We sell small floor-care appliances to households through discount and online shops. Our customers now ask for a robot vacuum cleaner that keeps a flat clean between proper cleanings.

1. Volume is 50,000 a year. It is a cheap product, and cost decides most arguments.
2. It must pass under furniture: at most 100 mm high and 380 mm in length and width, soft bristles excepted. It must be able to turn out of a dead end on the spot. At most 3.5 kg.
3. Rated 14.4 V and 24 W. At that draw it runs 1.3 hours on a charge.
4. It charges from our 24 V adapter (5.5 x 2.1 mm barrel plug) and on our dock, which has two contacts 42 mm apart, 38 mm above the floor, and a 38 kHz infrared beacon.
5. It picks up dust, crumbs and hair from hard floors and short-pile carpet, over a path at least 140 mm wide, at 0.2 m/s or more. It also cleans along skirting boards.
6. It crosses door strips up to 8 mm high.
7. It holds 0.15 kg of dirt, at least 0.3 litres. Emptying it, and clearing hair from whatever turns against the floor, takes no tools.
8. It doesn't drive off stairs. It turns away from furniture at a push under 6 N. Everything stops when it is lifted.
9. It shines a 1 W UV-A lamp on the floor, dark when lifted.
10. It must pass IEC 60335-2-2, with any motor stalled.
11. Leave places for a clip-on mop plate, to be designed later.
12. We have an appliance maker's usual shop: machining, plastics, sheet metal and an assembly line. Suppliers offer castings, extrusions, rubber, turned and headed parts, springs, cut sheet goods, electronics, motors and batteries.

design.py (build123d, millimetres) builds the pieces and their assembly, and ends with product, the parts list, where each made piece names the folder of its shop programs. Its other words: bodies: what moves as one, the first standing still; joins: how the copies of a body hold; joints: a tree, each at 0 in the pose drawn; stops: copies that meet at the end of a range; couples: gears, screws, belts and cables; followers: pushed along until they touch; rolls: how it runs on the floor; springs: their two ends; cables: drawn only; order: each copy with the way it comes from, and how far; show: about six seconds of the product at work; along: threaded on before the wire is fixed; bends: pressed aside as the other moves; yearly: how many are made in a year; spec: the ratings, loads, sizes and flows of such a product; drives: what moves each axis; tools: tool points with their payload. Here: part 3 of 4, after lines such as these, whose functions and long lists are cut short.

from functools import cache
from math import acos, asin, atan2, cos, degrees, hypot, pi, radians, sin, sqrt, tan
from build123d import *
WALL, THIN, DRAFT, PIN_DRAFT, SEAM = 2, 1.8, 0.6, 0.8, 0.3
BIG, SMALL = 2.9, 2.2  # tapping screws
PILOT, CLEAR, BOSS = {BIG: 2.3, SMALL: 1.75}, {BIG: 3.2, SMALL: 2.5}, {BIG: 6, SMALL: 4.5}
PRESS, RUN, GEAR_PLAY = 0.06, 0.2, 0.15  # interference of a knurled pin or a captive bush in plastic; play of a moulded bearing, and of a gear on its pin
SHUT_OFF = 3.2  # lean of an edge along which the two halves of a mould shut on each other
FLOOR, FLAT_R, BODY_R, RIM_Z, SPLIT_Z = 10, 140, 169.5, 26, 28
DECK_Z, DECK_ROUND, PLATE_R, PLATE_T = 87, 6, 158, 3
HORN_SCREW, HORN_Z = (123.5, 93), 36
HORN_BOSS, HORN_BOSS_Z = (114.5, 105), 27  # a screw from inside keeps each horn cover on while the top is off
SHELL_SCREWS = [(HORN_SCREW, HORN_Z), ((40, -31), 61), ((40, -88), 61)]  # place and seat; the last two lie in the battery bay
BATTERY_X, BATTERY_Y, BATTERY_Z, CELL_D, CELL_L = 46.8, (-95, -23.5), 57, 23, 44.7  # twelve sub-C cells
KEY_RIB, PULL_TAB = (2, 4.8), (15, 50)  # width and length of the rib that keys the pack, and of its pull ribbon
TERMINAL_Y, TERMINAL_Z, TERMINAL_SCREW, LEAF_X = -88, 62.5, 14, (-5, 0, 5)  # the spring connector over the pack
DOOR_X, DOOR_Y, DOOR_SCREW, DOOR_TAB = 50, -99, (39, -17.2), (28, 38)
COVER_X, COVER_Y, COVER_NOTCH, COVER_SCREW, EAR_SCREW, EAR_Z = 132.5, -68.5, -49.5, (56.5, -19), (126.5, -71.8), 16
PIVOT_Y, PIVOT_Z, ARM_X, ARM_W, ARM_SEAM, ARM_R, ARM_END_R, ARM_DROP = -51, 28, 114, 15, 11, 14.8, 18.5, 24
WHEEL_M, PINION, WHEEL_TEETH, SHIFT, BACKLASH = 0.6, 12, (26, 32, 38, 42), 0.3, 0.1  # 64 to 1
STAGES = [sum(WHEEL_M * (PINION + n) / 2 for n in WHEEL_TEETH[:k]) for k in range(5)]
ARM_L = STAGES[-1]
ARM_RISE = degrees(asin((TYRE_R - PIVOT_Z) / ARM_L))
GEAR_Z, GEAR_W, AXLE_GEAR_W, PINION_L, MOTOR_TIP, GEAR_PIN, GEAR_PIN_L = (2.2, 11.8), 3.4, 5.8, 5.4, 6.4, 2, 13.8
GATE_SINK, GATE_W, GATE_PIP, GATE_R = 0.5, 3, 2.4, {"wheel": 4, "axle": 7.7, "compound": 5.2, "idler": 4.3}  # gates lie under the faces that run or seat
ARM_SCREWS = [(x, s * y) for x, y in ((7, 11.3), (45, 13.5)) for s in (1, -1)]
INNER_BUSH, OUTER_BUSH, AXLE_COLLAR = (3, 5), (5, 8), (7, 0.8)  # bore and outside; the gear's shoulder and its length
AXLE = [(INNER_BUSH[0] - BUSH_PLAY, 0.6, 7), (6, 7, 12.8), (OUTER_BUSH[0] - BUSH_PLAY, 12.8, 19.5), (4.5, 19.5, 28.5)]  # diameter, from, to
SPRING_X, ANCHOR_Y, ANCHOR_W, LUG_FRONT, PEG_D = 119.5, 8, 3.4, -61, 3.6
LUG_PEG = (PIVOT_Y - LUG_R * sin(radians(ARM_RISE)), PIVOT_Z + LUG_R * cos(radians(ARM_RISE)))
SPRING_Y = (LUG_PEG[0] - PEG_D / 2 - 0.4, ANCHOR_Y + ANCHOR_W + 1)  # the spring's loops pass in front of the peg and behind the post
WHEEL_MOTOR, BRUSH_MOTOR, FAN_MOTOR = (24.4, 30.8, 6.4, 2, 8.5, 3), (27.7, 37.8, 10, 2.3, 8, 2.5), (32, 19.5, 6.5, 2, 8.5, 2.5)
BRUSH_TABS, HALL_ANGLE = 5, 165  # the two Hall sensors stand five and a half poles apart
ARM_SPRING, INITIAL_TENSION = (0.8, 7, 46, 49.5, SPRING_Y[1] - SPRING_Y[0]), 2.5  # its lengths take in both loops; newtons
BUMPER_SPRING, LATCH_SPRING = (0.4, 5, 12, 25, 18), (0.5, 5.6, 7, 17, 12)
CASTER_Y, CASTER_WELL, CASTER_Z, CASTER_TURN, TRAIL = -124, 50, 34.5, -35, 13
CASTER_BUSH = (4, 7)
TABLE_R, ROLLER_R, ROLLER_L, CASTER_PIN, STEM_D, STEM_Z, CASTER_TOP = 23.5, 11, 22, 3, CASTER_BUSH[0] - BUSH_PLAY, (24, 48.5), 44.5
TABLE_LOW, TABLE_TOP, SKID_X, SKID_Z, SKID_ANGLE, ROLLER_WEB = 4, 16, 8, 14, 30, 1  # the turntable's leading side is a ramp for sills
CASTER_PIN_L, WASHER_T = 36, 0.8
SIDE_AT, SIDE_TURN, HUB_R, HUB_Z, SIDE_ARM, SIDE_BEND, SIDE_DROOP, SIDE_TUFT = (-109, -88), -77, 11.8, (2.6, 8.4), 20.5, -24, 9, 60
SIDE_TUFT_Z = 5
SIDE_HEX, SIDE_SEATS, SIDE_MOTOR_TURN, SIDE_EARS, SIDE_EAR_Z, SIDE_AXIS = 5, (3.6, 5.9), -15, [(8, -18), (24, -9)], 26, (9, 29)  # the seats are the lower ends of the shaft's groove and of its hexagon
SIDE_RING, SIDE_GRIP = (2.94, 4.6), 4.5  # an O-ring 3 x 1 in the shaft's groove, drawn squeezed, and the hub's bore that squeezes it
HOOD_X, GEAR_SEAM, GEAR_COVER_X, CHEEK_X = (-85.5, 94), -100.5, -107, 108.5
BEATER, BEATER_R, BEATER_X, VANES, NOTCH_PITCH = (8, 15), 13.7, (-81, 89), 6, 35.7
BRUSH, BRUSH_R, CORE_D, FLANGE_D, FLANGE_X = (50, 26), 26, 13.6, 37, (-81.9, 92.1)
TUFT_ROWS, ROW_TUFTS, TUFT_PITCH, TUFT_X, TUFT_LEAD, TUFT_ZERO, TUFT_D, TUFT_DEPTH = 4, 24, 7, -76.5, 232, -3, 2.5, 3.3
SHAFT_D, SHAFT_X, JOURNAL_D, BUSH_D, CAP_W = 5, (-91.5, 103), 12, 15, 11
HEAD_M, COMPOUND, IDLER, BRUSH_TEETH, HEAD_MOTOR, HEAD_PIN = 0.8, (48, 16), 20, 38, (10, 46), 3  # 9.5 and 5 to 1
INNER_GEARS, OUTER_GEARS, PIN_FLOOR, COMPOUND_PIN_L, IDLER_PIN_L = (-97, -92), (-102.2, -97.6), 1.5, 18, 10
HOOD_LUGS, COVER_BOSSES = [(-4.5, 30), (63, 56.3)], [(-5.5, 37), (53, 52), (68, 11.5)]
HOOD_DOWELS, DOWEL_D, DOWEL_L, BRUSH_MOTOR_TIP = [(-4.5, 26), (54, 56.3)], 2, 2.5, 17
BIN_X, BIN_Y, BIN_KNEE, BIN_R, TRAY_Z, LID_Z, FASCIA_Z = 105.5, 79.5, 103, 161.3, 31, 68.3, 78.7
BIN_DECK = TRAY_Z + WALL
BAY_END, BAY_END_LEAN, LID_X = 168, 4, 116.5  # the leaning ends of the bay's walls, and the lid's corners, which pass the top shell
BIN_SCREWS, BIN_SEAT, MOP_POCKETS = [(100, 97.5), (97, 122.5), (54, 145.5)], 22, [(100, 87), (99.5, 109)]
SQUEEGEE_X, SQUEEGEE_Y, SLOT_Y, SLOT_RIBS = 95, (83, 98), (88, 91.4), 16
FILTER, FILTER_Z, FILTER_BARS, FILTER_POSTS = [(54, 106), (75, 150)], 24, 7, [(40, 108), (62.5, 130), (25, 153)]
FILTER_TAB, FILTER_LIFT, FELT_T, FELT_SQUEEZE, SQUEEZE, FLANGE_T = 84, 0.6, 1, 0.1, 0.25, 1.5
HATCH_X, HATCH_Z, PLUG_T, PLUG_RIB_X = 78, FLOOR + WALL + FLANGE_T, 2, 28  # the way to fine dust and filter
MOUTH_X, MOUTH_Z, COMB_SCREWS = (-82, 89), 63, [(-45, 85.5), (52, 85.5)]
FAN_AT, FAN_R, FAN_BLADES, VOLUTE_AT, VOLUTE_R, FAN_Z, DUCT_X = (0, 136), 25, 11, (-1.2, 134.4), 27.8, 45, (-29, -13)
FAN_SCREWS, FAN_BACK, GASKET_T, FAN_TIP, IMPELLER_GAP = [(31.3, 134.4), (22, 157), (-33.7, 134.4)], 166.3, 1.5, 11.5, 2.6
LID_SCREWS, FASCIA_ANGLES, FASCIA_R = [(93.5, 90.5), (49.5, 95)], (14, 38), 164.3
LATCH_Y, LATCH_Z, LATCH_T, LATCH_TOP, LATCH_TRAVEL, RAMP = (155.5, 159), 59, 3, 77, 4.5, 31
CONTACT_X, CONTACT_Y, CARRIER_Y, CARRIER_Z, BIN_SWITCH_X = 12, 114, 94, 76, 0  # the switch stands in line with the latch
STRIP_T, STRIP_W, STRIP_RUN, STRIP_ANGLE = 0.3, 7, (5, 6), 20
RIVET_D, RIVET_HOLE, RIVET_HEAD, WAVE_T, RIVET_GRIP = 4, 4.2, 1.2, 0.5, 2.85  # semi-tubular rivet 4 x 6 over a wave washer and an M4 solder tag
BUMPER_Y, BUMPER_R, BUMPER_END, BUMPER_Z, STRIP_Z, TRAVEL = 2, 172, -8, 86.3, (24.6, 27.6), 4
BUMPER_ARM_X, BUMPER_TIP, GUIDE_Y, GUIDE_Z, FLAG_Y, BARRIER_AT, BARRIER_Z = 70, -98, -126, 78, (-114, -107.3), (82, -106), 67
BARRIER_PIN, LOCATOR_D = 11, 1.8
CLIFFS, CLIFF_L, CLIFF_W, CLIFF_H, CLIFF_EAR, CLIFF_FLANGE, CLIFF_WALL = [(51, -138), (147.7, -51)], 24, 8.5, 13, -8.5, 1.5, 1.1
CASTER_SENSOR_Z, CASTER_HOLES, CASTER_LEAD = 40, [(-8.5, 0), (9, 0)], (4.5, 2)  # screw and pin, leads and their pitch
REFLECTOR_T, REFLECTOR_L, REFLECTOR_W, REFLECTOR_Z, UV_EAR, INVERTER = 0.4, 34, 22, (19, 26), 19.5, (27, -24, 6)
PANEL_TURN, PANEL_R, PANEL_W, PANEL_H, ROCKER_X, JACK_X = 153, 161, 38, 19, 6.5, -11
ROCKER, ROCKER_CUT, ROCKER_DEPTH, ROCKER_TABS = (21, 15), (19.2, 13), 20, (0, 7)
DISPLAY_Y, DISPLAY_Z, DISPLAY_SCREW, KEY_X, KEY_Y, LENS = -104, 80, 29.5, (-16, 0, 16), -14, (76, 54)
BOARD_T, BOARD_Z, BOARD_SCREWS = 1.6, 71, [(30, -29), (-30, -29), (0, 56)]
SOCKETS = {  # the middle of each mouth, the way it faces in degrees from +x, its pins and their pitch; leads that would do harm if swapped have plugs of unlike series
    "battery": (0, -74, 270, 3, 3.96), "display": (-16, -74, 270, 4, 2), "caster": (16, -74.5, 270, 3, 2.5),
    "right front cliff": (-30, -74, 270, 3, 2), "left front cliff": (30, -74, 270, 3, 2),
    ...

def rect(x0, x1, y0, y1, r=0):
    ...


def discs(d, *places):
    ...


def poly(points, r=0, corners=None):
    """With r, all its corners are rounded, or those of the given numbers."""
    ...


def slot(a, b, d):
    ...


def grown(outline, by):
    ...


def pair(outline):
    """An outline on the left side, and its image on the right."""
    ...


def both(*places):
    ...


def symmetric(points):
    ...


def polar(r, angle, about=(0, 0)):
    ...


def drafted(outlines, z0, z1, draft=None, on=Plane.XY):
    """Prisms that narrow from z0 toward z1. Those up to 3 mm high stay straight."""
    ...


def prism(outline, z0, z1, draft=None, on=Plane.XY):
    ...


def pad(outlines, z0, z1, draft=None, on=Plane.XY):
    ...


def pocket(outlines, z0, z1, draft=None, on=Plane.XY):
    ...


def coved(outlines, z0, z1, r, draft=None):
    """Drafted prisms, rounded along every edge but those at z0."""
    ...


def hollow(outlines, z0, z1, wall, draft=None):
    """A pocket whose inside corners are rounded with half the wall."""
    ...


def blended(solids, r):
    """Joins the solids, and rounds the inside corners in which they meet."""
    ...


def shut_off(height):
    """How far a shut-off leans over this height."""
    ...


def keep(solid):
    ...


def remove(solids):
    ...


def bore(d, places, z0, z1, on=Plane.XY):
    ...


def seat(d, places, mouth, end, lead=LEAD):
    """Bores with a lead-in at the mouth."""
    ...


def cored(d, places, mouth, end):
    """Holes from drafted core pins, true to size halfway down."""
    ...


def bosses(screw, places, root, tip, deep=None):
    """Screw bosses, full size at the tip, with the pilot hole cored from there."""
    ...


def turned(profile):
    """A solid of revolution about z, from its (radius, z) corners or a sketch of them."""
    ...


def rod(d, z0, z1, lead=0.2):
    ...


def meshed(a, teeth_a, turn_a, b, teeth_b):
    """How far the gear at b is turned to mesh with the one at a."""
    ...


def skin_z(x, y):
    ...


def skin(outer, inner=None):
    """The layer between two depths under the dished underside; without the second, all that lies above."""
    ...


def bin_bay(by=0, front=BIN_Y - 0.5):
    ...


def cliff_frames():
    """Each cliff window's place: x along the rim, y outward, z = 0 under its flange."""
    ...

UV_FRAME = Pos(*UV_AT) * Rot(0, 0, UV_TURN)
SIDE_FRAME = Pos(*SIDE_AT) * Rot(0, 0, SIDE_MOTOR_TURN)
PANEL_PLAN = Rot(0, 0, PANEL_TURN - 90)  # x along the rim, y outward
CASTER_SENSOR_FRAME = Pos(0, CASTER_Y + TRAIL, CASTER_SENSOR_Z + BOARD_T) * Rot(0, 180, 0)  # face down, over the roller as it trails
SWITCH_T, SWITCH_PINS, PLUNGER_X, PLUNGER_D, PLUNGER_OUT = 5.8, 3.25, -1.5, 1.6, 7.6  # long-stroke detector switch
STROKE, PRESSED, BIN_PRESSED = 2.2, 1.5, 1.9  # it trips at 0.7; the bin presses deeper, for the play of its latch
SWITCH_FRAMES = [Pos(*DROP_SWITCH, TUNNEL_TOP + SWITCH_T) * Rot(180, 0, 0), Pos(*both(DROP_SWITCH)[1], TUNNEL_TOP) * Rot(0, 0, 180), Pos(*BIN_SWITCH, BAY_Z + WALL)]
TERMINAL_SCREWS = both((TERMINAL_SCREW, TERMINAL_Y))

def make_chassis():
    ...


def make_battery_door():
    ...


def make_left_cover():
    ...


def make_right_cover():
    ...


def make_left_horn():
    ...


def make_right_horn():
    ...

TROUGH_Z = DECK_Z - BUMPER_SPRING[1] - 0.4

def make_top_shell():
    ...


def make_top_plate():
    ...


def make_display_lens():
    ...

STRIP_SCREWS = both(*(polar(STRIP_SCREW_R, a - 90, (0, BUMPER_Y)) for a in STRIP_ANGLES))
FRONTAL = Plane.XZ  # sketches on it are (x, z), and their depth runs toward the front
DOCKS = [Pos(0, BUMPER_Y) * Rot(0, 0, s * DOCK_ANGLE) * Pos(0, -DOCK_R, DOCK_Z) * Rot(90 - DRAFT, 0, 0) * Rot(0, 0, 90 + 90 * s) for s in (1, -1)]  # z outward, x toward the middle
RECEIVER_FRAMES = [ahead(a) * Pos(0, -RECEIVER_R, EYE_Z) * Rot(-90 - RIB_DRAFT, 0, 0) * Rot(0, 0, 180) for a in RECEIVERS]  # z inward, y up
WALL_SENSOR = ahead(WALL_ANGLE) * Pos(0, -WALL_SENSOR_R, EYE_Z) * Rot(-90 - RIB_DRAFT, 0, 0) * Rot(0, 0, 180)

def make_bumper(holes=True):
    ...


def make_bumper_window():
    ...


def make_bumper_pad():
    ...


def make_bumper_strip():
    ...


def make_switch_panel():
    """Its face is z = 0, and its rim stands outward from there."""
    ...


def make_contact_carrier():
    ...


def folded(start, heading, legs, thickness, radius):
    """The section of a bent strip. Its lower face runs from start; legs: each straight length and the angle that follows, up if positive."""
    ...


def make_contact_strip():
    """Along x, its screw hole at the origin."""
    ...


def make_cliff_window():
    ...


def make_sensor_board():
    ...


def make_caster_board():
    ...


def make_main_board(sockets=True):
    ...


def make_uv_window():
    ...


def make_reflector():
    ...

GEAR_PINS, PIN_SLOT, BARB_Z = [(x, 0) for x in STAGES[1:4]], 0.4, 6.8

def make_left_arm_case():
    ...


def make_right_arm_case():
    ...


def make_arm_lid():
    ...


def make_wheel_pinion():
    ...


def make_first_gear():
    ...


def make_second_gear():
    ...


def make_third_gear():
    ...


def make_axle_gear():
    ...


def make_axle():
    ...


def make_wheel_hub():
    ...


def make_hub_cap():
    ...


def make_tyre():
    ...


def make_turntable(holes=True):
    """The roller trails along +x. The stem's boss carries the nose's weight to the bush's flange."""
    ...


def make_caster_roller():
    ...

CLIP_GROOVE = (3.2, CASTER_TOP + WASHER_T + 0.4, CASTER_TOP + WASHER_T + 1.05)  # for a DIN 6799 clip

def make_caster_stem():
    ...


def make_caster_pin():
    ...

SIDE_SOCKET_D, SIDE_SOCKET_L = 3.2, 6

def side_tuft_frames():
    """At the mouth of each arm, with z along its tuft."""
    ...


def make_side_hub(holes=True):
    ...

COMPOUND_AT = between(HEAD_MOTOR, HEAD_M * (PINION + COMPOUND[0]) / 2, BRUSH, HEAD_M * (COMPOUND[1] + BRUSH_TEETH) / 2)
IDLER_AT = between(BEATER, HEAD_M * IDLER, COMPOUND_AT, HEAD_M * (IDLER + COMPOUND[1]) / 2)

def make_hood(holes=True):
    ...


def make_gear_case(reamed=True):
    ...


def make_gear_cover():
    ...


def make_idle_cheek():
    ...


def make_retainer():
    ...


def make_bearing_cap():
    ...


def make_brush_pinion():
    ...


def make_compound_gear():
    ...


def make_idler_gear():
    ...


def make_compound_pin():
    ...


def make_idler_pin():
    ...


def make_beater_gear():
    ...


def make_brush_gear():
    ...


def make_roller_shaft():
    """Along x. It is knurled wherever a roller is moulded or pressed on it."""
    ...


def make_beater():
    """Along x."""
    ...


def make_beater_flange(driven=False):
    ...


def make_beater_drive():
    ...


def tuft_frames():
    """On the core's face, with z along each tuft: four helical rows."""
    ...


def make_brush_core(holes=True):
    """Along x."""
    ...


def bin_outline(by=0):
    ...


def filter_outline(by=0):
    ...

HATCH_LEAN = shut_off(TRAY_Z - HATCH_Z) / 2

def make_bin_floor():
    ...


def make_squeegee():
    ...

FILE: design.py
def make_bin_plug():
    """Pulled off by its long end, it opens the chamber for fine dust and frees the filter."""
    face, back = BIN_Y - 0.05, BIN_Y + 2.4
    spigot = poly(symmetric([(HATCH_X + 0.25 - HATCH_LEAN, HATCH_Z - SEAM), (HATCH_X + 0.25 + HATCH_LEAN, TRAY_Z + SEAM)]))
    with BuildPart() as plug:
        pad(rect(MOUTH_X[0] + 1, MOUTH_X[1] - 1, FLOOR + 1, TRAY_Z + 0.6, 1.5), -face, PLUG_T - face, 0, FRONTAL)
        pad(spigot - grown(spigot, -1.8), -face, -back, 0, FRONTAL)
        barb, half = poly([(-1.4, 2.05), (0.8, 2.05), (0.8, 2.5), (-0.1, 3.8), (-1.4, 3.8)]), (TRAY_Z - HATCH_Z) / 2
        for s, outline in zip((1, -1), pair(barb)):
            add(Pos(s * HATCH_X, BIN_Y, HATCH_Z + half) * Rot(0, s * SHUT_OFF, 0) * prism(outline, 3 - half, half - 3, 0))
        pad(pair(rect(PLUG_RIB_X - 1, PLUG_RIB_X + 1, HATCH_Z, TRAY_Z)), -face, SEAM - FILTER[0][1], None, FRONTAL)  # ribs keep the squeegee down and the filter home
        pad(rect(-1, 1, HATCH_Z, TRAY_Z), -face, SEAM - FILTER_TAB, None, FRONTAL)
    return plug.part


def filter_notches():
    return pair(slot(BIN_SCREWS[2], polar(15, 90, BIN_SCREWS[2]), BOSS[SMALL] + 1))


def make_filter_frame():
    bars = [Pos(0, 20) * Rot(0, 0, 7 * (k - (FILTER_BARS - 1) / 2)) * rect(-1, 1, 60, 160) for k in range(FILTER_BARS)]
    with BuildPart() as frame:
        pad(filter_outline() - filter_notches(), FILTER_Z, FILTER_Z + WALL)
        pocket((filter_outline(-5) & (rect(-80, 80, 100, 137) + (discs(302) & rect(-44, 44, 130, 160)))) - bars, FILTER_Z, FILTER_Z + WALL)
        pad(rect(-14, 14, FILTER[0][1] - 3, FILTER[0][1] + 1) + rect(-5, 5, FILTER_TAB, FILTER[0][1]), FILTER_Z, FILTER_Z + WALL)
        pad(rect(-5, 5, FILTER_TAB, FILTER_TAB + 1.6) + rect(-0.8, 0.8, FILTER_TAB, SQUEEGEE_Y[1]), FILTER_Z, FILTER_Z - 7)  # a grip for finger and thumb just inside the hatch
        for x, y in both(*FILTER_POSTS):  # wedges ride up on the posts in the last 3 mm and seat the felt
            pad(poly([(y - 1.2, FILTER_Z), (y - 1.2, FILTER_Z - FILTER_LIFT), (y + 0.5, FILTER_Z - FILTER_LIFT), (y + 2.9, FILTER_Z)]), x - 1.1, x + 1.1, 0, Plane.YZ)
    return frame.part


def make_filter_medium():
    with BuildPart() as medium:
        pad(filter_outline(-0.5) - filter_notches(), 0, FELT_T)
    return medium.part


def volute(by=0):
    return discs(2 * (VOLUTE_R + by), VOLUTE_AT) + rect(DUCT_X[0] + 0.5 - by, DUCT_X[1] + by, VOLUTE_AT[1], 175)


def fan_room(by=0):
    """It stands against the fascia; its round nose turns the dirt to both sides."""
    return volute(WALL + by) + discs(7.6 + 2 * by, *FAN_SCREWS)


def body_outline(by=0):
    return bin_outline(by) & rect(0.8 - BIN_X - by, BIN_X - 0.8 + by, 0, 180)


def make_bin_body():
    felt = FILTER_Z + WALL + FELT_T
    with BuildPart() as body:
        pad(body_outline() + (fan_room(1.8) & discs(2 * FAN_BACK)), TRAY_Z, LID_Z)
        pad(pair(bin_outline() & rect(BIN_X - WALL, 130, BIN_KNEE + 1, 130)), TRAY_Z, BIN_DECK)  # these close the floor's corners, under the rails
        tower = blended([*drafted(rect(-60, 60, BIN_Y, 190), TRAY_Z, BIN_DECK - 0.05), *drafted(volute(WALL + 1.7), TRAY_Z + 1, LID_Z)], THIN / 2)
        remove(Part(coved(body_outline(-1.8), LID_Z, BIN_DECK, THIN / 2)) - tower - drafted(discs(11, *FAN_SCREWS), TRAY_Z, LID_Z))  # the chamber for coarse dirt
        pocket(fan_room() & discs(2 * FAN_BACK - 3.6), LID_Z, FAN_Z - 1)
        hollow(volute(), FAN_Z, BIN_DECK, THIN)
        pocket([rect(*MOUTH_X, BIN_Y - 2, BIN_Y + 4), rect(DUCT_X[0] + 0.4, DUCT_X[1] + 0.1, 157, 175)], LID_Z, BIN_DECK)
        pocket(rect(-7.2, 7.2, 157, 170), LID_Z, LATCH_Z - LATCH_TRAVEL - 0.5)
        bore(24, [FAN_AT], TRAY_Z, BIN_DECK)
        pad((filter_outline(-1) - filter_outline(-2.2)) - [grown(o, 2) for o in filter_notches()], TRAY_Z + 1, felt - FELT_SQUEEZE)  # presses the filter's edge
        pad([(discs(12.4, at) - discs(10, at)) & filter_outline(-1.1) for at in both(BIN_SCREWS[2])], TRAY_Z + 1, felt - FELT_SQUEEZE)
        pad(pair(rect(HATCH_X + 5, HATCH_X + 6.6, SQUEEGEE_Y[0] + 0.3, SQUEEGEE_Y[1] + 1)), TRAY_Z + 1, HATCH_Z - SQUEEZE)  # hold the squeegee's ends down
        bosses(SMALL, both(*BIN_SCREWS), TRAY_Z + 1, BIN_SEAT + 1.6, 7.5)
        pad(discs(BOSS[SMALL], *COMB_SCREWS), TRAY_Z + 1, felt + 0.6)
        bore(PILOT[SMALL], COMB_SCREWS, BIN_DECK, felt)
        bosses(SMALL, FAN_SCREWS, FAN_Z - 1.5, FAN_Z, 10)
        bosses(SMALL, both(*LID_SCREWS), BIN_DECK - 1, LID_Z, 6)
    return body.part


def make_fan_gasket():
    with BuildPart() as gasket:
        pad((volute(1.6) & discs(2 * FAN_BACK - 4.6)) - volute(-1.4), 0, GASKET_T)
    return gasket.part


LATCH_SEAT = (0, LATCH_Y[0] + LATCH_SPRING[1] / 2 + 0.3)
FAN_MOTOR_SCREWS = [(FAN_AT[0] + s * FAN_MOTOR[4], FAN_AT[1]) for s in (1, -1)]


def make_fan_cover():
    top = FAN_Z + WALL
    with BuildPart() as cover:
        nose = VOLUTE_AT[1] - VOLUTE_R - WALL + 0.45 + GATE_SINK  # a flat keeps the gate off the wall
        pad(fan_room(-0.45) & discs(2 * FAN_BACK - 4.6) & rect(-60, 60, nose, 180), FAN_Z, top)
        pad(discs(3.8, LATCH_SEAT), top, top + 3.5)
        bore(CLEAR[SMALL], FAN_SCREWS, FAN_Z, top)
        seat(FAN_MOTOR[2] + 0.1, [FAN_AT], top, FAN_Z)
        bore(FAN_MOTOR[5] + 0.3, FAN_MOTOR_SCREWS, FAN_Z, top)
    return cover.part


def make_impeller():
    """Its back is z = 0, and its blades hang below."""
    with BuildSketch() as blade:
        with BuildLine() as spine:
            ThreePointArc(polar(11, 0), polar(18, 22), polar(FAN_R - 0.7, 36))
        SlotArc(spine.edge(), 1.2)
    with BuildPart() as impeller:
        pad(discs(2 * FAN_R), 0, -1.5, 2)
        pad([Rot(0, 0, 360 * k / FAN_BLADES) * blade.sketch for k in range(FAN_BLADES)] + [discs(6)], -1, -8.6, 0.9)
        seat(FAN_MOTOR[3] - PRESS, [(0, 0)], 0, WALL + IMPELLER_GAP - FAN_TIP)  # it is pressed on until the shaft bottoms
    return impeller.part


FASCIA_SCREWS = both(*(polar(FASCIA_R, 90 - a) for a in FASCIA_ANGLES))

def make_bin_lid():
    top, (a, b) = LID_Z + WALL, LATCH_Y
    with BuildPart() as lid:
        pad((bin_bay(-1.2, BIN_Y) & discs(2 * BODY_R - 5.6) & rect(-LID_X, LID_X, 0, BODY_R)) + rect(-BIN_X - 1.5, BIN_X + 1.5, BIN_Y, BIN_KNEE + 5), LID_Z, top)  # its edges ride on the rails
        pad(rect(MOUTH_X[0] + 0.6, MOUTH_X[1] - 0.6, BIN_Y + 0.2, BIN_Y + 2), LID_Z, MOUTH_Z)
        fillet(lid.edges().sort_by_distance((0, BIN_Y + 2, LID_Z))[0], WALL / 2)
        pad(rect(BIN_SWITCH_X - 4, BIN_SWITCH_X + 4, BIN_Y, BIN_Y + THIN), top, top + 2.2)
        pad(rect(-7.8, 7.8, a - 1.8, b + 1.8), LID_Z, LATCH_Z + LATCH_T)  # the latch's guide, long in front against the thumb's leverage
        pad(rect(-7.8, 7.8, a - 1.8, b + 1.8), top, top + 1.7)
        pocket(rect(-6.2, 6.2, a - 0.2, b + 0.2), top + 2, LATCH_Z, 0)
        pad(rect(-4, 4, a - 1.7, a - 0.2), LATCH_Z + LATCH_T, LATCH_Z - LATCH_TRAVEL)
        bore(CLEAR[SMALL], both(*LID_SCREWS) + FASCIA_SCREWS, LID_Z, top)
        bore(RIVET_HOLE, both((CONTACT_X, CONTACT_Y)), LID_Z, top)
    return lid.part


def fascia_openings():
    """The exhaust grille and the latch's window, as the rear slide forms them."""
    grille = [rect(x - 1.1, x + 1.1, BIN_DECK + 1, FAN_Z + 4, 1) for x in (sum(DUCT_X) / 2 + 4 * (k - 2.5) for k in range(6))]
    return drafted([*grille, rect(-7, 7, LATCH_Z - LATCH_TRAVEL - 0.5, LATCH_Z + LATCH_T + 0.5, 1)], -175, -162.5, 0, FRONTAL)


@cache
def make_fascia(openings=True):
    lean, lip = (FASCIA_Z - RIM_Z) * tan(radians(DRAFT)), BIN_R + 0.4
    with BuildPart() as fascia:
        section = [(lip, skin_z(0, lip)), (BODY_R, RIM_Z), (BODY_R - lean, FASCIA_Z), (BODY_R - lean - 1.4, FASCIA_Z), (BODY_R - 2.6, RIM_Z + 1), (lip, skin_z(0, lip) + 2.3)]
        add(turned(poly(section, WALL, [4])))
        keep(prism(bin_bay(-0.6), 20, FASCIA_Z + 1) & prism(bin_bay(shut_off(SPLIT_Z - 21) - 0.6), 20, FASCIA_Z + 1, SHUT_OFF))  # its ends follow the top shell's notch
        ties = [Rot(0, 0, a) * rect(FASCIA_R, BODY_R - 1.1, -2.2, 2.2) for b in FASCIA_ANGLES for a in (90 - b, 90 + b)]
        add([s & skin(0.5) for s in drafted([discs(5.3, *FASCIA_SCREWS), *ties], 21, LID_Z, 0.52)])
        cored(PILOT[SMALL], FASCIA_SCREWS, LID_Z, LID_Z - 6)
        pad(rect(-6.8, 6.8, BODY_R - 2, BODY_R + 3, 2.2), RIM_Z, RIM_Z + 3)  # catch for a mop plate
        pocket(pair(rect(2.5, 4.5, BODY_R + 0.3, BODY_R + 2)), RIM_Z, RIM_Z + 1)
        if openings:
            remove(fascia_openings())
    return fascia.part


def make_bin_latch():
    (a, b), top = LATCH_Y, LATCH_Z + LATCH_T
    with BuildPart() as latch:
        pad(rect(-6.5, 6.5, a, BODY_R + 3, 3) + rect(-6.5, 6.5, a, b), LATCH_Z, top)
        pad(rect(-6, 6, a, b), top, LATCH_TOP, 0.52)
        pocket(poly([(a - 0.5, LATCH_TOP + 0.1 - (b - a - 0.3) * tan(radians(RAMP))), (b - 0.8, LATCH_TOP + 0.1), (a - 0.5, LATCH_TOP + 0.1)]), -7, 7, 0, Plane.YZ)  # lead-in
        pad(discs(3.8, LATCH_SEAT), LATCH_Z, FAN_Z + WALL + 3.5 + LATCH_TRAVEL)
    return latch.part


def make_comb():
    x0, x1, top, front = MOUTH_X[0] + 1, MOUTH_X[1] - 1, BIN_DECK + THIN, BIN_Y - 2.9
    teeth = [TUFT_X + TUFT_PITCH * (k + 0.5) for k in range(ROW_TUFTS - 1)]
    with BuildPart() as comb:
        pad(rect(x0, x1, front, COMB_SCREWS[0][1] + 3.5), BIN_DECK, top)
        pad(rect(x0, x1, BIN_Y + 0.4, BIN_Y + 2), top, top + 5)  # a sill keeps the dirt from falling back
        fillet([comb.edges().filter_by(Axis.X).sort_by_distance((0, y, top))[0] for y in (BIN_Y, BIN_Y + 2)], THIN / 2)
        pad([rect(x - 0.55, x + 0.55, front - 9, front + 1) for x in teeth], top, top - 3)
        bore(CLEAR[SMALL], COMB_SCREWS, BIN_DECK, top)
    return comb.part


def coil(spring):
    wire, outer, _, _, fitted = spring
    with BuildPart() as tube:
        pad(discs(outer) - discs(outer - 2 * wire), 0, fitted, 0)
    return tube.part


def make_arm_spring():
    return coil(ARM_SPRING)


def make_bumper_spring():
    return coil(BUMPER_SPRING)


def make_latch_spring():
    return coil(LATCH_SPRING)


# Bought parts

@cache
def make_screw(d, length, tapping=True):
    """Pan head with a cross recess."""
    head, high = (1.9 * d, 0.83 * d) if tapping else ({2.5: 5, 3: 5.6}[d], {2.5: 2.1, 3: 2.4}[d])
    tip = [(0.1 * d, -length), (d / 2, 0.8 * d - length)] if tapping else [(d / 2 - 0.3, -length), (d / 2, 0.3 - length)]
    with BuildPart() as screw:
        add(turned([(0, -length), *tip, (d / 2, 0), (head / 2, 0), (head / 2, 0.58 * high), (0.33 * head, high), (0, high)]))
        pocket(rect(-0.27 * head, 0.27 * head, -0.1 * d, 0.1 * d) + rect(-0.1 * d, 0.1 * d, -0.27 * head, 0.27 * head), high, 0.4 * high, 0)
    return screw.part


def make_pin(d, z0, z1):
    with BuildPart() as pin:
        add(rod(d, z0, z1))
    return pin.part


def make_ring(inner, outer, z0, z1, flange=0):
    """A bush, washer or magnet ring; a flange lies below z0."""
    with BuildPart() as ring:
        pad(discs(outer), z0, z1, 0)
        if flange:
            pad(discs(flange), z0 - 1, z0)
        bore(inner, [(0, 0)], z0 - 1, z1)
    return ring.part


def make_motor(sizes, tabs=3, nose=1.5):
    """A brushed motor: its front is z = 0, its threads lie along x."""
    can, length, boss, shaft, pitch, thread = sizes
    with BuildPart() as motor:
        add(rod(can, -length, 0, 0.8))
        pad(discs(boss), 0, nose)
        pad(discs(boss + 1), -length, -length - 1)
        pad(pair(rect(0.33 * can - 0.2, 0.33 * can + 0.2, -1.2, 1.2)), -length, -length - tabs, 0)
        bore(shaft + 0.04, [(0, 0)], -length - 1, nose)
        bore(thread, both((pitch, 0)), -4, 0)
    return motor.part


ENCODER_Z = -WHEEL_MOTOR[1] - 3


def make_encoder_board():
    """Hall sensors and two sockets, soldered to the motor's tabs."""
    with BuildPart() as board:
        pad(discs(22) - discs(4), ENCODER_Z, ENCODER_Z - 1.2)
        pad([Rot(0, 0, a) * rect(-2, 2, 7.2, 8.8) for a in (0, HALL_ANGLE)], ENCODER_Z - 1.2, ENCODER_Z - 4.2)
        pad(pair(rect(7.2, 9.6, -4.5, 4.5)), ENCODER_Z - 1.2, ENCODER_Z - 5.2, 0)
    return board.part


def make_side_motor():
    """Worm gear motor: the output is the z axis, and the can lies along x."""
    y, z = SIDE_AXIS
    with BuildPart() as motor:
        pad(discs(25) + rect(-4, 16, 0, y + 6.5, 2), 20, 37, 0)
        pad(discs(WHEEL_MOTOR[0], SIDE_AXIS), 16, 16 + WHEEL_MOTOR[1], 0, Plane.YZ)
        pad([rect(y - 1.2, y + 1.2, z + s - 0.2, z + s + 0.2) for s in (8, -8)], 16, 19 + WHEEL_MOTOR[1], 0, Plane.YZ)
        pad([slot(at, (at[0] / 2, 0), 7) for at in SIDE_EARS], SIDE_EAR_Z, SIDE_EAR_Z + WALL)
        pad(discs(9), 20, FLOOR - 1, 0)
        bore(CLEAR[BIG], SIDE_EARS, SIDE_EAR_Z, SIDE_EAR_Z + WALL)
        bore(6.05, [(0, 0)], FLOOR - 1, 32)
    return motor.part


def make_side_shaft():
    with BuildPart() as shaft:
        pad(discs(6), HUB_Z[1], 31.9, 0)
        pad(poly([polar(SIDE_HEX / sqrt(3), 60 * k) for k in range(6)]), SIDE_SEATS[1], HUB_Z[1], 0)
        groove, top = SIDE_SEATS[0], SIDE_SEATS[1] + 0.1
        add(turned([(0, groove - 0.6), (2.1, groove - 0.6), (2.1, groove), (1.5, groove), (1.5, groove + 1.3), (2.1, groove + 1.3), (2.1, top), (0, top)]))
    return shaft.part


def make_side_tuft():
    """A fan of nylon bristles, along z from the mouth of its socket. It is straight when free, and drawn as the floor bends it."""
    def fan(count, spread, length):
        ends = [spread * (2 * k / (count - 1) - 1) for k in range(count)]
        half = spread / (count - 1)
        points = [p for e in ends for p in ((e - 0.6 * half, length), (e + 0.6 * half, length), (0.4 * (e + half), 0.34 * length))]
        return poly([(-1.2, 0.5), *points[:-1], (1.2, 0.5)])

    def layer(low, top):
        lift = (SIDE_TUFT * sin(radians(SIDE_DROOP)) - SIDE_TUFT_Z) / cos(radians(SIDE_DROOP)) + 1
        line = [(-lift * t * t * (3 - t) / 2, SIDE_TUFT * t) for t in (k / 8 for k in range(9))]
        return prism(poly([(x + low, z) for x, z in line] + [(x + top, z) for x, z in line[::-1]]), -10, 10, 0, Plane.XZ)
    with BuildPart() as tuft:
        add(turned([(0, -SIDE_SOCKET_L), (SIDE_SOCKET_D / 2 + 0.03, -SIDE_SOCKET_L), (SIDE_SOCKET_D / 2 + 0.03, 0.3), (2, 8), (0, 8)]))
        add(prism(fan(11, 8, SIDE_TUFT), -10, 2, 0, Plane.YZ) & layer(-0.1, 1))
        add(prism(fan(10, 6.8, SIDE_TUFT - 1.5), -10, 2, 0, Plane.YZ) & layer(-1, 0))
    return tuft.part


def make_tuft():
    """A bunch of nylon bristles that flares from its hole."""
    r, length = TUFT_D / 2 + 0.03, BRUSH_R - CORE_D / 2 - 0.2
    with BuildPart() as tuft:
        add(turned([(0, 0.75 - TUFT_DEPTH), (r, 0.75 - TUFT_DEPTH), (r, 1), (1.7, 0.45 * length), (2.7, length), (0, length)]))
        pocket([Rot(0, 0, 60 * k) * rect(-3, 3, -0.15, 0.15) for k in range(3)], length, 0.55 * length, 0)
    return tuft.part


def make_battery():
    """Twelve cells in a sleeve, with a keyway between two of them and a pull ribbon folded flat below."""
    with BuildPart() as pack:
        pad(rect(-2 * CELL_D, 2 * CELL_D, -1.5 * CELL_D, 1.5 * CELL_D, CELL_D / 2 - 0.1), 0, CELL_L, 0)
        chamfer(pack.edges().filter_by(Plane.XY), 1)
        pocket(rect(CELL_D - KEY_RIB[0] / 2 - 0.9, CELL_D + KEY_RIB[0] / 2 + 0.9, -2 * CELL_D, KEY_RIB[1] - 1.5 * CELL_D), 0, CELL_L, 0)
        (wide, long), x = PULL_TAB, -CELL_D
        pocket(rect(x - wide / 2 - 1, x + wide / 2 + 1, -long / 2, long / 2 + 3), 0, 0.8)
        pad(rect(x - wide / 2, x + wide / 2, -long / 2, long / 2), 0.1, 0.5)
        y = TERMINAL_Y - sum(BATTERY_Y) / 2
        pad([rect(x - 2, x + 2, y - 3, y + 6) for x in LEAF_X], CELL_L, CELL_L + PLATE_RISE)  # plates for plus, thermistor and minus
    return pack.part


LEAF_T, LEAF_R, PLATE_RISE, LEAF_TOP, LEAF_Y = 0.25, 0.6, 0.1, TERMINAL_Z + 4.5, TERMINAL_Y - 3.2


@cache
def make_battery_leaf():
    """A solder tab and a leaf, drawn 1.5 mm pressed in; the middle one of three."""
    section = folded((LEAF_Y, 0), -90, [(7, 65), (4.2, 55), (1.2, 0)], LEAF_T, LEAF_R)
    rise = FLOOR + WALL + CELL_L + PLATE_RISE - section.bounding_box().min.Y
    with BuildPart() as leaf:
        pad(Pos(0, rise) * section, -1.5, 1.5, 0, Plane.YZ)
    return leaf.part


def make_battery_connector():
    with BuildPart() as housing:
        pad(rect(-TERMINAL_SCREW - 3, TERMINAL_SCREW + 3, TERMINAL_Y - 4.5, TERMINAL_Y + 4.5, 2), TERMINAL_Z, TERMINAL_Z + 1.5)
        pad(rect(-8.5, 8.5, TERMINAL_Y - 4.5, TERMINAL_Y + 4.5), TERMINAL_Z, BATTERY_Z + 0.3, 0)
        pocket([rect(x - 1.7, x + 1.7, LEAF_Y - 0.2, TERMINAL_Y + 3.7) for x in LEAF_X], BATTERY_Z, TERMINAL_Z - 1, 0)
        pocket([rect(x - 1.5, x + 1.5, LEAF_Y, LEAF_Y + LEAF_T) for x in LEAF_X], BATTERY_Z, LEAF_TOP, 0)
        bore(CLEAR[SMALL], TERMINAL_SCREWS, TERMINAL_Z, TERMINAL_Z + 1.5)
    return housing.part


def make_microswitch():
    with BuildPart() as switch:
        pad(rect(-6.4, 6.4, -1.5, 5), 0, SWITCH_T, 0)
        pad([rect(x - 0.6, x + 0.6, -5, -1.5) for x in (-5.08, 0, 5.08)], SWITCH_T / 2 - 0.25, SWITCH_T / 2 + 0.25)
        bore(2, both((SWITCH_PINS, 0)), 0, SWITCH_T)
        bore(PLUNGER_D + 0.06, [(PLUNGER_X, SWITCH_T / 2)], -5, STROKE - 3, FRONTAL)
    return switch.part


def make_plunger():
    with BuildPart() as plunger:
        pad(discs(PLUNGER_D, (PLUNGER_X, SWITCH_T / 2)), -PLUNGER_OUT, -3, 0, FRONTAL)
    return plunger.part


def make_light_barrier():
    """The beam crosses its slot along x; its ear lies toward +x."""
    ear = BARRIER_AT[0] - BUMPER_ARM_X
    with BuildPart() as barrier:
        pad(rect(-BARRIER_PIN - 2.5, ear + 3.5, -3.2, 3.2, 1), -1.6, 0)
        pad(rect(-6.5, 6.5, -3, 3), 0, 10, 0)
        pocket(rect(-2, 2, -4, 4), 10, 2.5, 0)
        pad(rect(-4, 4, -2.2, 2.2), -1.6, -7, 0)
        bore(CLEAR[SMALL], [(ear, 0)], -2, 0)
        bore(LOCATOR_D + 0.15, [(-BARRIER_PIN, 0)], -2, 0)
    return barrier.part


def make_receiver():
    with BuildPart() as receiver:
        pad(rect(-3, 3, -3.5, 3.5), 0, 3.2, 0)
        pad([rect(x - 0.25, x + 0.25, -7, -3.5) for x in (-2.54, 0, 2.54)], 2.4, 2.8)
    return receiver.part


def make_contact():
    """A semi-tubular rivet with its end rolled over; its head stands on z = 0."""
    r, grip = RIVET_D / 2, -RIVET_GRIP
    with BuildPart() as rivet:
        add(turned([(0, -1.8), (1.4, -1.8), (1.4, grip - 0.3), (2, grip - 0.8), (2.6, grip - 0.7), (3, grip), (r, grip), (r, 0), (3.5, 0), (3.5, 0.4), (2.4, 1), (1.2, RIVET_HEAD), (0, RIVET_HEAD)]))
    return rivet.part


SOLDER_TAG_HOLE = 4.3  # screw hole
SOLDER_TAG_RING = 7  # ring's outside diameter
SOLDER_TAG_T = 0.3  # sheet thickness
SOLDER_TAG_BEND = 5.5  # from the screw to the bend
SOLDER_TAG_TAIL = 8.5  # from the bend to the tail's end
SOLDER_TAG_WIDE = 3.5  # tail width
SOLDER_TAG_EYE = 1.6  # wire eye
SOLDER_TAG_ANGLE = 45  # the tail's rise from flat


def make_solder_tag_tag():
    with BuildPart() as tag:
        Cylinder(SOLDER_TAG_RING / 2, SOLDER_TAG_T, align=(Align.CENTER, Align.CENTER, Align.MIN))
        with Locations((SOLDER_TAG_BEND / 2, 0, SOLDER_TAG_T / 2)):
            Box(SOLDER_TAG_BEND, SOLDER_TAG_WIDE, SOLDER_TAG_T)
        with Locations(Location((SOLDER_TAG_BEND, 0, SOLDER_TAG_T / 2), (90, 0, 0))):
            Cylinder(SOLDER_TAG_T / 2, SOLDER_TAG_WIDE)  # rounds the bend
        with Locations(Location((SOLDER_TAG_BEND, 0, SOLDER_TAG_T / 2), (0, -SOLDER_TAG_ANGLE, 0))):
            with Locations(((SOLDER_TAG_TAIL - SOLDER_TAG_WIDE / 2) / 2, 0, 0)):
                Box(SOLDER_TAG_TAIL - SOLDER_TAG_WIDE / 2, SOLDER_TAG_WIDE, SOLDER_TAG_T)
            with Locations((SOLDER_TAG_TAIL - SOLDER_TAG_WIDE / 2, 0, 0)):
                Cylinder(SOLDER_TAG_WIDE / 2, SOLDER_TAG_T)
                Cylinder(SOLDER_TAG_EYE / 2, 3 * SOLDER_TAG_T, mode=Mode.SUBTRACT)
        Cylinder(SOLDER_TAG_HOLE / 2, 3 * SOLDER_TAG_T, mode=Mode.SUBTRACT)
    return tag.part


def make_uv_lamp():
    """A cold-cathode tube between two silicone blocks."""
    low = FLOOR + 3.3
    with BuildPart() as lamp:
        pad(discs(6, (0, (low + REFLECTOR_Z[1]) / 2)), -14, 14, 0, Plane.YZ)
        pad(pair(rect(13, 17.5, -6, 6, 1)), low, REFLECTOR_Z[1], 0)
    return lamp.part


def make_inverter():
    x, a, b = INVERTER
    with BuildPart() as inverter:
        pad(rect(a, b, 21, 45), x - 0.64, x + 0.64, 0, Plane.YZ)
        pad(rect(a + 4, a + 17, 27, 40), x, x + 9, 0, Plane.YZ)  # transformer
        pad(discs(6.3, (b - 7, 39)) + rect(b - 10, b - 4, 26, 32), x, x + 7, 0, Plane.YZ)
    return inverter.part


def make_display():
    """Display module with an LCD and three touch springs; its board's face is z = 0."""
    top = DECK_Z - DISPLAY_Z
    with BuildPart() as display:
        pad(rect(-33, 33, -22, 22, 2), -BOARD_T, 0)
        pad(rect(-22.5, 22.5, -5, 19), 0, top - 0.5, 0)
        pad(discs(9, *((x, KEY_Y) for x in KEY_X)), 0, top, 0)
        pad(rect(13, 23, -21, -14), -BOARD_T, -BOARD_T - 4.8, 0)
        bore(CLEAR[SMALL], both((DISPLAY_SCREW, 0)), -BOARD_T, 0)
    return display.part


@cache
def make_plug(pins, pitch):
    """A side-entry socket with its keyed plug; the mouth faces +x from the origin."""
    half, high = (pins + 1) * pitch / 2, 2.4 * pitch
    with BuildPart() as plug:
        pad(rect(-3.8 * pitch, 0, -half, half), 0, high, 0)
        pad(rect(0, 2, 0.3 - half, half - 0.3), 0.4, high - 0.4, 0)
        pocket(rect(-4, 2, -0.8, 0.8), high, high - 1)
    return plug.part


def make_rocker():
    (x, y), (a, b) = (v / 2 for v in ROCKER), (v / 2 - 0.15 for v in ROCKER_CUT)
    with BuildPart() as rocker:
        pad(rect(-x, x, -y, y, 1), 0, 2)
        pad(rect(-a, a, -b, b), 0, -12.5, 0)
        pad(poly([(-8, 2), (8, 2), (8, 5), (0, 2.8), (-8, 2.4)]), -5.5, 5.5, 0, Plane.XZ)
        pad([rect(x - 0.4, x + 0.4, -2.4, 2.4) for x in ROCKER_TABS], -12.5, -ROCKER_DEPTH, 0)
        pad(poly([(-a - 0.7, -1.55), (a + 0.7, -1.55), (a, -8), (-a, -8)]), -2.8, 2.8, 0, Plane.XZ)  # spring catches
    return rocker.part


def make_jack():
    """Panel socket for a 5.5 x 2.1 barrel plug."""
    with BuildPart() as jack:
        add(turned([(0, -13), (3.25, -13), (3.25, -8), (4, -8), (4, 0), (5, 0), (5, 2), (2.9, 2), (2.9, -7), (1, -7), (1, 0), (0, 0)]))
    return jack.part


def make_jack_nut():
    with BuildPart() as nut:
        pad(poly([polar(13 / sqrt(3), 60 * k + 30) for k in range(6)]) - discs(8), 0, 4, 0)
    return nut.part


def make_clip():
    with BuildPart() as clip:
        pad(discs(7) - discs(CLIP_GROOVE[0]) - poly([(0, 1.3), (4, 1.9), (4, -1.9), (0, -1.3)]), 0, 0.6)
    return clip.part


# Where things stand

def up(x, y, z):
    """For a screw that is driven from below."""
    return Pos(x, y, z) * Rot(180, 0, 0)


def spot(frame, *at):
    return [round(v, 3) for v in (frame * Pos(*at)).position]


def way(frame, *along):
    return [round(v, 4) for v in (frame * Pos(*along)).position - frame.position]


ARMS = [Plane((s * ARM_X, PIVOT_Y, PIVOT_Z), (0, cos(radians(ARM_RISE)), sin(radians(ARM_RISE))), (s, 0, 0)).location for s in (1, -1)]
WHEELS = [arm * Pos(ARM_L, 0) for arm in ARMS]
WHEEL_MOTORS = [arm * Rot(0, 0, 90) for arm in ARMS]
WHEEL_TURNS = [0]
for stage, count in enumerate(WHEEL_TEETH):
    WHEEL_TURNS.append(meshed((STAGES[stage], 0), PINION, WHEEL_TURNS[-1], (STAGES[stage + 1], 0), count))

ACROSS = Plane.YZ.location
INWARD = Rot(0, 180, 0)
COMPOUND_TURN = meshed(BRUSH, BRUSH_TEETH, 0, COMPOUND_AT, COMPOUND[1])
PINION_TURN = meshed(COMPOUND_AT, COMPOUND[0], COMPOUND_TURN, HEAD_MOTOR, PINION)
IDLER_TURN = meshed(COMPOUND_AT, COMPOUND[1], COMPOUND_TURN, IDLER_AT, IDLER)
BEATER_TURN = meshed(IDLER_AT, IDLER, IDLER_TURN, BEATER, IDLER) % (360 / IDLER)
BRUSH_MOTOR_FRAME = ACROSS * Pos(*HEAD_MOTOR, HOOD_X[0]) * INWARD
CASTER = Pos(0, CASTER_Y) * Rot(0, 0, CASTER_TURN)
CASTER_ROLLER = CASTER * Pos(TRAIL, 0, ROLLER_R) * Rot(90, 0, 0)
SIDE_BRUSH = Pos(*SIDE_AT) * Rot(0, 0, SIDE_TURN)
FAN = up(*FAN_AT, FAN_Z + WALL)
PANEL = PANEL_PLAN * Plane((0, PANEL_R, SPLIT_Z + PANEL_H / 2), (-1, 0, 0), (0, 1, 0)).location
SENSORS = [frame * Pos(0, 0, BOARD_T) * INWARD for frame in [*(cliff * Pos(0, 0, CLIFF_FLANGE) for cliff in cliff_frames()), WALL_SENSOR]]  # z is the way that each looks
BARRIERS = [Pos(s * BUMPER_ARM_X, BARRIER_AT[1], BARRIER_Z) * Rot(0, 0, 90 - 90 * s) for s in (1, -1)]
REARWARD = Rot(-90, 0, 0)
BIN_CONTACTS = [Pos(s * CONTACT_X, CONTACT_Y, LID_Z + WALL) * Rot(0, 0, 90 - 40 * s) for s in (1, -1)]
PLUGS = {name: Pos(x, y, BOARD_Z + BOARD_T) * Rot(0, 0, facing) for name, (x, y, facing, _, _) in SOCKETS.items()}
PLUG_KINDS = {(2, 2): "Two-way plug", (3, 2): "Three-way plug", (4, 2): "Display plug", (6, 2): "Wheel plug", (8, 2): "Bumper plug", (3, 3.96): "Battery plug", (2, 3.96): "Switch plug",
              (3, 2.5): "Sensor plug", (2, 2.5): "Charging plug", (2, 1.25): "Detector plug"}
PLUG_AMPS = {1.25: 1, 2: 2, 2.5: 3, 3.96: 10}
PLUG_COPIES = {name: f"{PLUG_KINDS[row[3:]]}-{[n for n in SOCKETS if SOCKETS[n][3:] == row[3:]].index(name) + 1}" for name, row in SOCKETS.items()}


def copies(places, piece):
    return [place * piece for place in places]


def plugs(*kind):
    return copies([PLUGS[name] for name, row in SOCKETS.items() if row[3:] == kind], make_plug(*kind))


if __name__ == "__main__":
    here = Location()
    big, small, long_small = make_screw(BIG, 9.5), make_screw(SMALL, 6.5), make_screw(SMALL, 9.5)
    assembly = Compound(children=[
        here * make_chassis(),  # Chassis-1
        here * make_battery_door(),  # Battery door-1
        here * make_left_cover(),  # Left cover-1
        here * make_right_cover(),  # Right cover-1
        here * make_left_horn(),  # Left horn cover-1
        here * make_right_horn(),  # Right horn cover-1
        *[up(*at, FLOOR + 0.8) * big for at in both(DOOR_SCREW)],  # Door screw
        *[up(*at, z) * big for place, z in ((COVER_SCREW, FLOOR + 0.8), (EAR_SCREW, EAR_Z - 1.4)) for at in both(place)],  # Cover screw
        *[up(*at, z - 1.6 * (place == HORN_SCREW)) * big for place, z in SHELL_SCREWS for at in both(place)],  # Shell screw
        *[Pos(*at, HORN_BOSS_Z + WALL) * small for at in both(HORN_BOSS)],  # Horn screw
        Pos(0, sum(BATTERY_Y) / 2, FLOOR + WALL) * make_battery(),  # Battery-1
        here * make_battery_connector(),  # Battery connector-1
        *copies([Pos(x, 0) for x in LEAF_X], make_battery_leaf()),  # Battery leaf
        *[Pos(*at, TERMINAL_Z + 1.5) * small for at in TERMINAL_SCREWS],  # Connector screw
        here * make_top_shell(),  # Top shell-1
        here * make_top_plate(),  # Top plate-1
        here * make_display_lens(),  # Display lens-1
        Pos(0, DISPLAY_Y, DISPLAY_Z) * make_display(),  # Display-1
        *[up(*at, DISPLAY_Z - BOARD_T) * small for at in both((DISPLAY_SCREW, DISPLAY_Y))],  # Display screw
        here * make_contact_carrier(),  # Contact carrier-1
        *copies([Pos(*at, CARRIER_Z - STRIP_T) * Rot(0, 0, 90) for at in both((CONTACT_X, CARRIER_Y))], make_contact_strip()),  # Contact strip
        *[up(*at, CARRIER_Z - STRIP_T) * small for at in both((CONTACT_X, CARRIER_Y))],  # Carrier screw
        here * make_bumper(),  # Bumper-1
        here * make_bumper_window(),  # Bumper window-1
        here * make_bumper_pad(),  # Bumper pad-1
        here * make_bumper_strip(),  # Bumper strip-1
        *[up(*at, STRIP_Z[0] + 1.9) * small for at in STRIP_SCREWS],  # Strip screw
        *copies(RECEIVER_FRAMES, make_receiver()),  # Infrared receiver
        *copies(DOCKS, make_contact()),  # Dock contact
        *copies([frame * up(0, 0, SOLDER_TAG_T - RIVET_GRIP) for frame in DOCKS + BIN_CONTACTS], make_solder_tag_tag()),  # Solder tag
        *copies([frame * Pos(0, 0, SOLDER_TAG_T - RIVET_GRIP) for frame in DOCKS + BIN_CONTACTS], make_ring(4.3, 9, 0, WAVE_T)),  # Contact washer
        *copies([Pos(*at, GUIDE_Z - SEAM - 0.8) for at in both((BUMPER_ARM_X, GUIDE_Y))], make_ring(2.7, 8, 0, 0.8)),  # Guide washer
        *[up(*at, GUIDE_Z - SEAM - 0.8) * small for at in both((BUMPER_ARM_X, GUIDE_Y))],  # Guide screw
        *copies([Pos(*at, TROUGH_Z + BUMPER_SPRING[1] / 2 + 0.1) * REARWARD for at in both((BUMPER_ARM_X, BUMPER_TIP))], make_bumper_spring()),  # Bumper spring
        *copies(BARRIERS, make_light_barrier()),  # Light barrier
        *[up(*at, BARRIER_Z - 1.6) * small for at in both(BARRIER_AT)],  # Barrier screw
        PANEL * make_switch_panel(),  # Switch panel-1
        PANEL * Pos(ROCKER_X, 0) * make_rocker(),  # Power switch-1
        PANEL * Pos(JACK_X, 0) * make_jack(),  # Charging socket-1
        PANEL * Pos(JACK_X, 0, -5.5) * make_jack_nut(),  # Socket nut-1
        Pos(0, 0, BOARD_Z) * make_main_board(),  # Main board-1
        *[Pos(*at, BOARD_Z + BOARD_T) * small for at in BOARD_SCREWS],  # Board screw
        *plugs(2, 2),  # Two-way plug
        *plugs(3, 2),  # Three-way plug
        *plugs(4, 2),  # Display plug
        *plugs(6, 2),  # Wheel plug
        *plugs(8, 2),  # Bumper plug
        *plugs(3, 3.96),  # Battery plug
        *plugs(2, 3.96),  # Switch plug
        *plugs(3, 2.5),  # Sensor plug
        *plugs(2, 2.5),  # Charging plug
        *plugs(2, 1.25),  # Detector plug
        *copies(cliff_frames(), make_cliff_window()),  # Cliff window
        *copies(SENSORS, make_sensor_board()),  # Sensor board
        *[frame * Pos(0, CLIFF_EAR) * INWARD * long_small for frame in SENSORS[:4]],  # Cliff screw
        CASTER_SENSOR_FRAME * make_caster_board(),  # Caster board-1
        CASTER_SENSOR_FRAME * Pos(*CASTER_HOLES[0]) * INWARD * small,  # Caster sensor screw-1
        *copies(SWITCH_FRAMES, make_microswitch()),  # Microswitch
        *copies([*SWITCH_FRAMES[:2], SWITCH_FRAMES[2] * Pos(0, -BIN_PRESSED)], make_plunger()),  # Switch plunger
        UV_FRAME * make_uv_window(),  # UV window-1
        UV_FRAME * make_uv_lamp(),  # UV lamp-1
        UV_FRAME * make_reflector(),  # Reflector-1
        *[UV_FRAME * Pos(0, s * UV_EAR, REFLECTOR_Z[0] + REFLECTOR_T) * make_screw(BIG, 6.5) for s in (1, -1)],  # Lamp screw
        UV_FRAME * make_inverter(),  # Lamp inverter-1
        ARMS[0] * make_left_arm_case(),  # Left arm case-1
        ARMS[1] * make_right_arm_case(),  # Right arm case-1
        *copies(ARMS, make_arm_lid()),  # Arm lid
        *[arm * Pos(*at, ARM_W - WALL) * small for arm in ARMS for at in ARM_SCREWS],  # Arm screw
        *copies(WHEEL_MOTORS, make_motor(WHEEL_MOTOR)),  # Wheel motor
        *copies(ARMS, make_pin(WHEEL_MOTOR[3], ENCODER_Z - 4.4, MOTOR_TIP)),  # Wheel motor shaft
        *copies(WHEEL_MOTORS, make_encoder_board()),  # Encoder board
        *copies(ARMS, make_ring(WHEEL_MOTOR[3] - 0.03, 12, ENCODER_Z - 4.4, ENCODER_Z - 1.8)),  # Encoder magnet
        *[frame * Pos(*at, THIN) * make_screw(3, 5, False) for frame in WHEEL_MOTORS for at in both((WHEEL_MOTOR[4], 0))],  # Wheel motor screw
        *copies([arm * Pos(0, 0, GEAR_Z[0]) for arm in ARMS], make_wheel_pinion()),  # Wheel pinion
        *copies([arm * Pos(*at) for arm in ARMS for at in GEAR_PINS], make_pin(GEAR_PIN, 0, GEAR_PIN_L)),  # Gear pin
        *copies([arm * Pos(STAGES[1], 0, GEAR_Z[0]) * Rot(0, 0, WHEEL_TURNS[1]) for arm in ARMS], make_first_gear()),  # First gear
        *copies([arm * Pos(STAGES[2], 0, GEAR_Z[1]) * Rot(0, 0, WHEEL_TURNS[2]) * Rot(180, 0, 0) for arm in ARMS], make_second_gear()),  # Second gear
        *copies([arm * Pos(STAGES[3], 0, GEAR_Z[0]) * Rot(0, 0, WHEEL_TURNS[3]) for arm in ARMS], make_third_gear()),  # Third gear
        *copies([wheel * Rot(0, 0, WHEEL_TURNS[4]) for wheel in WHEELS], make_axle_gear()),  # Axle gear
        *copies(WHEELS, make_axle()),  # Axle

        *copies(WHEELS, make_ring(*INNER_BUSH, AXLE[0][2] - 4.2, AXLE[0][2] - 0.2)),  # Inner bush
        *copies(WHEELS, make_ring(*OUTER_BUSH, AXLE[2][2] - 6.5, AXLE[2][2] - 2.5)),  # Outer bush
        *copies(WHEELS, make_wheel_hub()),  # Wheel hub
        *copies(WHEELS, make_hub_cap()),  # Hub cap
        *copies(WHEELS, make_tyre()),  # Tyre
        *copies([Pos(x, SPRING_Y[0], LUG_PEG[1]) * REARWARD for x in (SPRING_X, -SPRING_X)], make_arm_spring()),  # Arm spring
        CASTER * make_turntable(),  # Caster turntable-1
        CASTER_ROLLER * make_caster_roller(),  # Caster roller-1
        CASTER_ROLLER * Pos(0, 0, -CASTER_PIN_L / 2) * make_caster_pin(),  # Caster pin-1
        CASTER_ROLLER * make_ring(6.5, 13, ROLLER_WEB, ROLLER_WEB + 4),  # Caster magnet-1
        CASTER * make_caster_stem(),  # Caster stem-1
        CASTER * make_ring(*CASTER_BUSH, CASTER_Z, CASTER_TOP, 9),  # Caster bush-1
        CASTER * Pos(0, 0, CASTER_TOP) * make_ring(4.3, 9, 0, WASHER_T),  # Caster washer-1
        CASTER * Pos(0, 0, CLIP_GROOVE[1] + 0.02) * make_clip(),  # Caster clip-1
        SIDE_FRAME * make_side_motor(),  # Side brush motor-1
        SIDE_BRUSH * make_side_shaft(),  # Side brush shaft-1
        *[SIDE_FRAME * Pos(*at, SIDE_EAR_Z + WALL) * big for at in SIDE_EARS],  # Side motor screw
        SIDE_BRUSH * make_side_hub(),  # Side brush hub-1
        *copies([SIDE_BRUSH * frame for frame in side_tuft_frames()], make_side_tuft()),  # Side tuft
        SIDE_BRUSH * Pos(0, 0, SIDE_SEATS[0] + 0.15) * make_ring(*SIDE_RING, 0, 1),  # Side brush ring-1
        here * make_hood(),  # Hood-1
        ACROSS * make_gear_case(),  # Gear case-1
        ACROSS * make_gear_cover(),  # Gear cover-1
        ACROSS * make_idle_cheek(),  # Idle cheek-1
        here * make_retainer(),  # Retainer-1
        *[ACROSS * Pos(*at, x) * turn * small for x, turn in ((HOOD_X[0] - WALL, INWARD), (HOOD_X[1] + WALL, here)) for at in HOOD_LUGS],  # Hood screw
        *[ACROSS * Pos(*at, GEAR_COVER_X) * INWARD * small for at in COVER_BOSSES],  # Gear cover screw
        BRUSH_MOTOR_FRAME * make_motor(BRUSH_MOTOR, BRUSH_TABS, 2),  # Brush motor-1
        BRUSH_MOTOR_FRAME * make_pin(BRUSH_MOTOR[3], -BRUSH_MOTOR[1], BRUSH_MOTOR_TIP),  # Brush motor shaft-1
        *[BRUSH_MOTOR_FRAME * Pos(*at, WALL) * make_screw(2.5, 5, False) for at in both((BRUSH_MOTOR[4], 0))],  # Brush motor screw
        ACROSS * Pos(*HEAD_MOTOR) * Rot(0, 0, PINION_TURN) * make_brush_pinion(),  # Brush pinion-1
        ACROSS * Pos(*COMPOUND_AT) * Rot(0, 0, COMPOUND_TURN) * make_compound_gear(),  # Compound gear-1
        ACROSS * Pos(*IDLER_AT) * Rot(0, 0, IDLER_TURN) * make_idler_gear(),  # Idler gear-1
        ACROSS * Pos(*BEATER) * Rot(0, 0, BEATER_TURN) * make_beater_gear(),  # Beater gear-1
        ACROSS * Pos(*BRUSH) * make_brush_gear(),  # Brush gear-1
        ACROSS * Pos(*COMPOUND_AT, HOOD_X[0] - PIN_FLOOR) * INWARD * make_compound_pin(),  # Compound pin-1
        ACROSS * Pos(*IDLER_AT, HOOD_X[0] - PIN_FLOOR) * INWARD * make_idler_pin(),  # Idler pin-1
        *copies([ACROSS * Pos(*at, HOOD_X[0]) for at in (BEATER, BRUSH)], make_ring(JOURNAL_D, BUSH_D + PRESS, -5, 0, BUSH_D + 3)),  # Roller bush
        *copies([Pos(0, *BEATER), Pos(0, *BRUSH)], make_roller_shaft()),  # Roller shaft
        Pos(0, *BEATER) * make_beater(),  # Beater-1
        ACROSS * Pos(*BEATER, BEATER_X[0]) * Rot(0, 0, BEATER_TURN) * INWARD * make_beater_drive(),  # Beater drive-1
        ACROSS * Pos(*BEATER, BEATER_X[1]) * make_beater_flange(),  # Beater flange-1
        Pos(0, *BRUSH) * make_brush_core(),  # Brush core-1
        *copies([Pos(0, *BRUSH) * frame for frame in tuft_frames()], make_tuft()),  # Tuft
        *copies([ACROSS * Pos(*at) for at in (BEATER, BRUSH)], make_bearing_cap()),  # Bearing cap
        here * make_bin_floor(),  # Bin floor-1
        here * make_bin_body(),  # Bin body-1
        here * make_bin_lid(),  # Bin lid-1
        here * make_fascia(),  # Bin fascia-1
        here * make_squeegee(),  # Squeegee-1
        here * make_bin_plug(),  # Bin plug-1
        here * make_comb(),  # Comb-1
        here * make_filter_frame(),  # Filter frame-1
        Pos(0, 0, FILTER_Z + WALL) * make_filter_medium(),  # Filter medium-1
        *[up(*at, BIN_SEAT) * small for at in both(*BIN_SCREWS)],  # Bin screw
        *[Pos(*at, LID_Z + WALL) * small for at in both(*LID_SCREWS) + FASCIA_SCREWS],  # Lid screw
        *[Pos(*at, BIN_DECK + THIN) * small for at in COMB_SCREWS],  # Comb screw
        Pos(0, 0, FAN_Z - GASKET_T) * make_fan_gasket(),  # Fan gasket-1
        here * make_fan_cover(),  # Fan cover-1
        *[Pos(*at, FAN_Z + WALL) * small for at in FAN_SCREWS],  # Fan cover screw
        FAN * make_motor(FAN_MOTOR, 1.4),  # Fan motor-1
        FAN * make_pin(FAN_MOTOR[3], -FAN_MOTOR[1], FAN_TIP),  # Fan motor shaft-1
        *[up(*at, FAN_Z) * make_screw(2.5, 5, False) for at in FAN_MOTOR_SCREWS],  # Fan motor screw
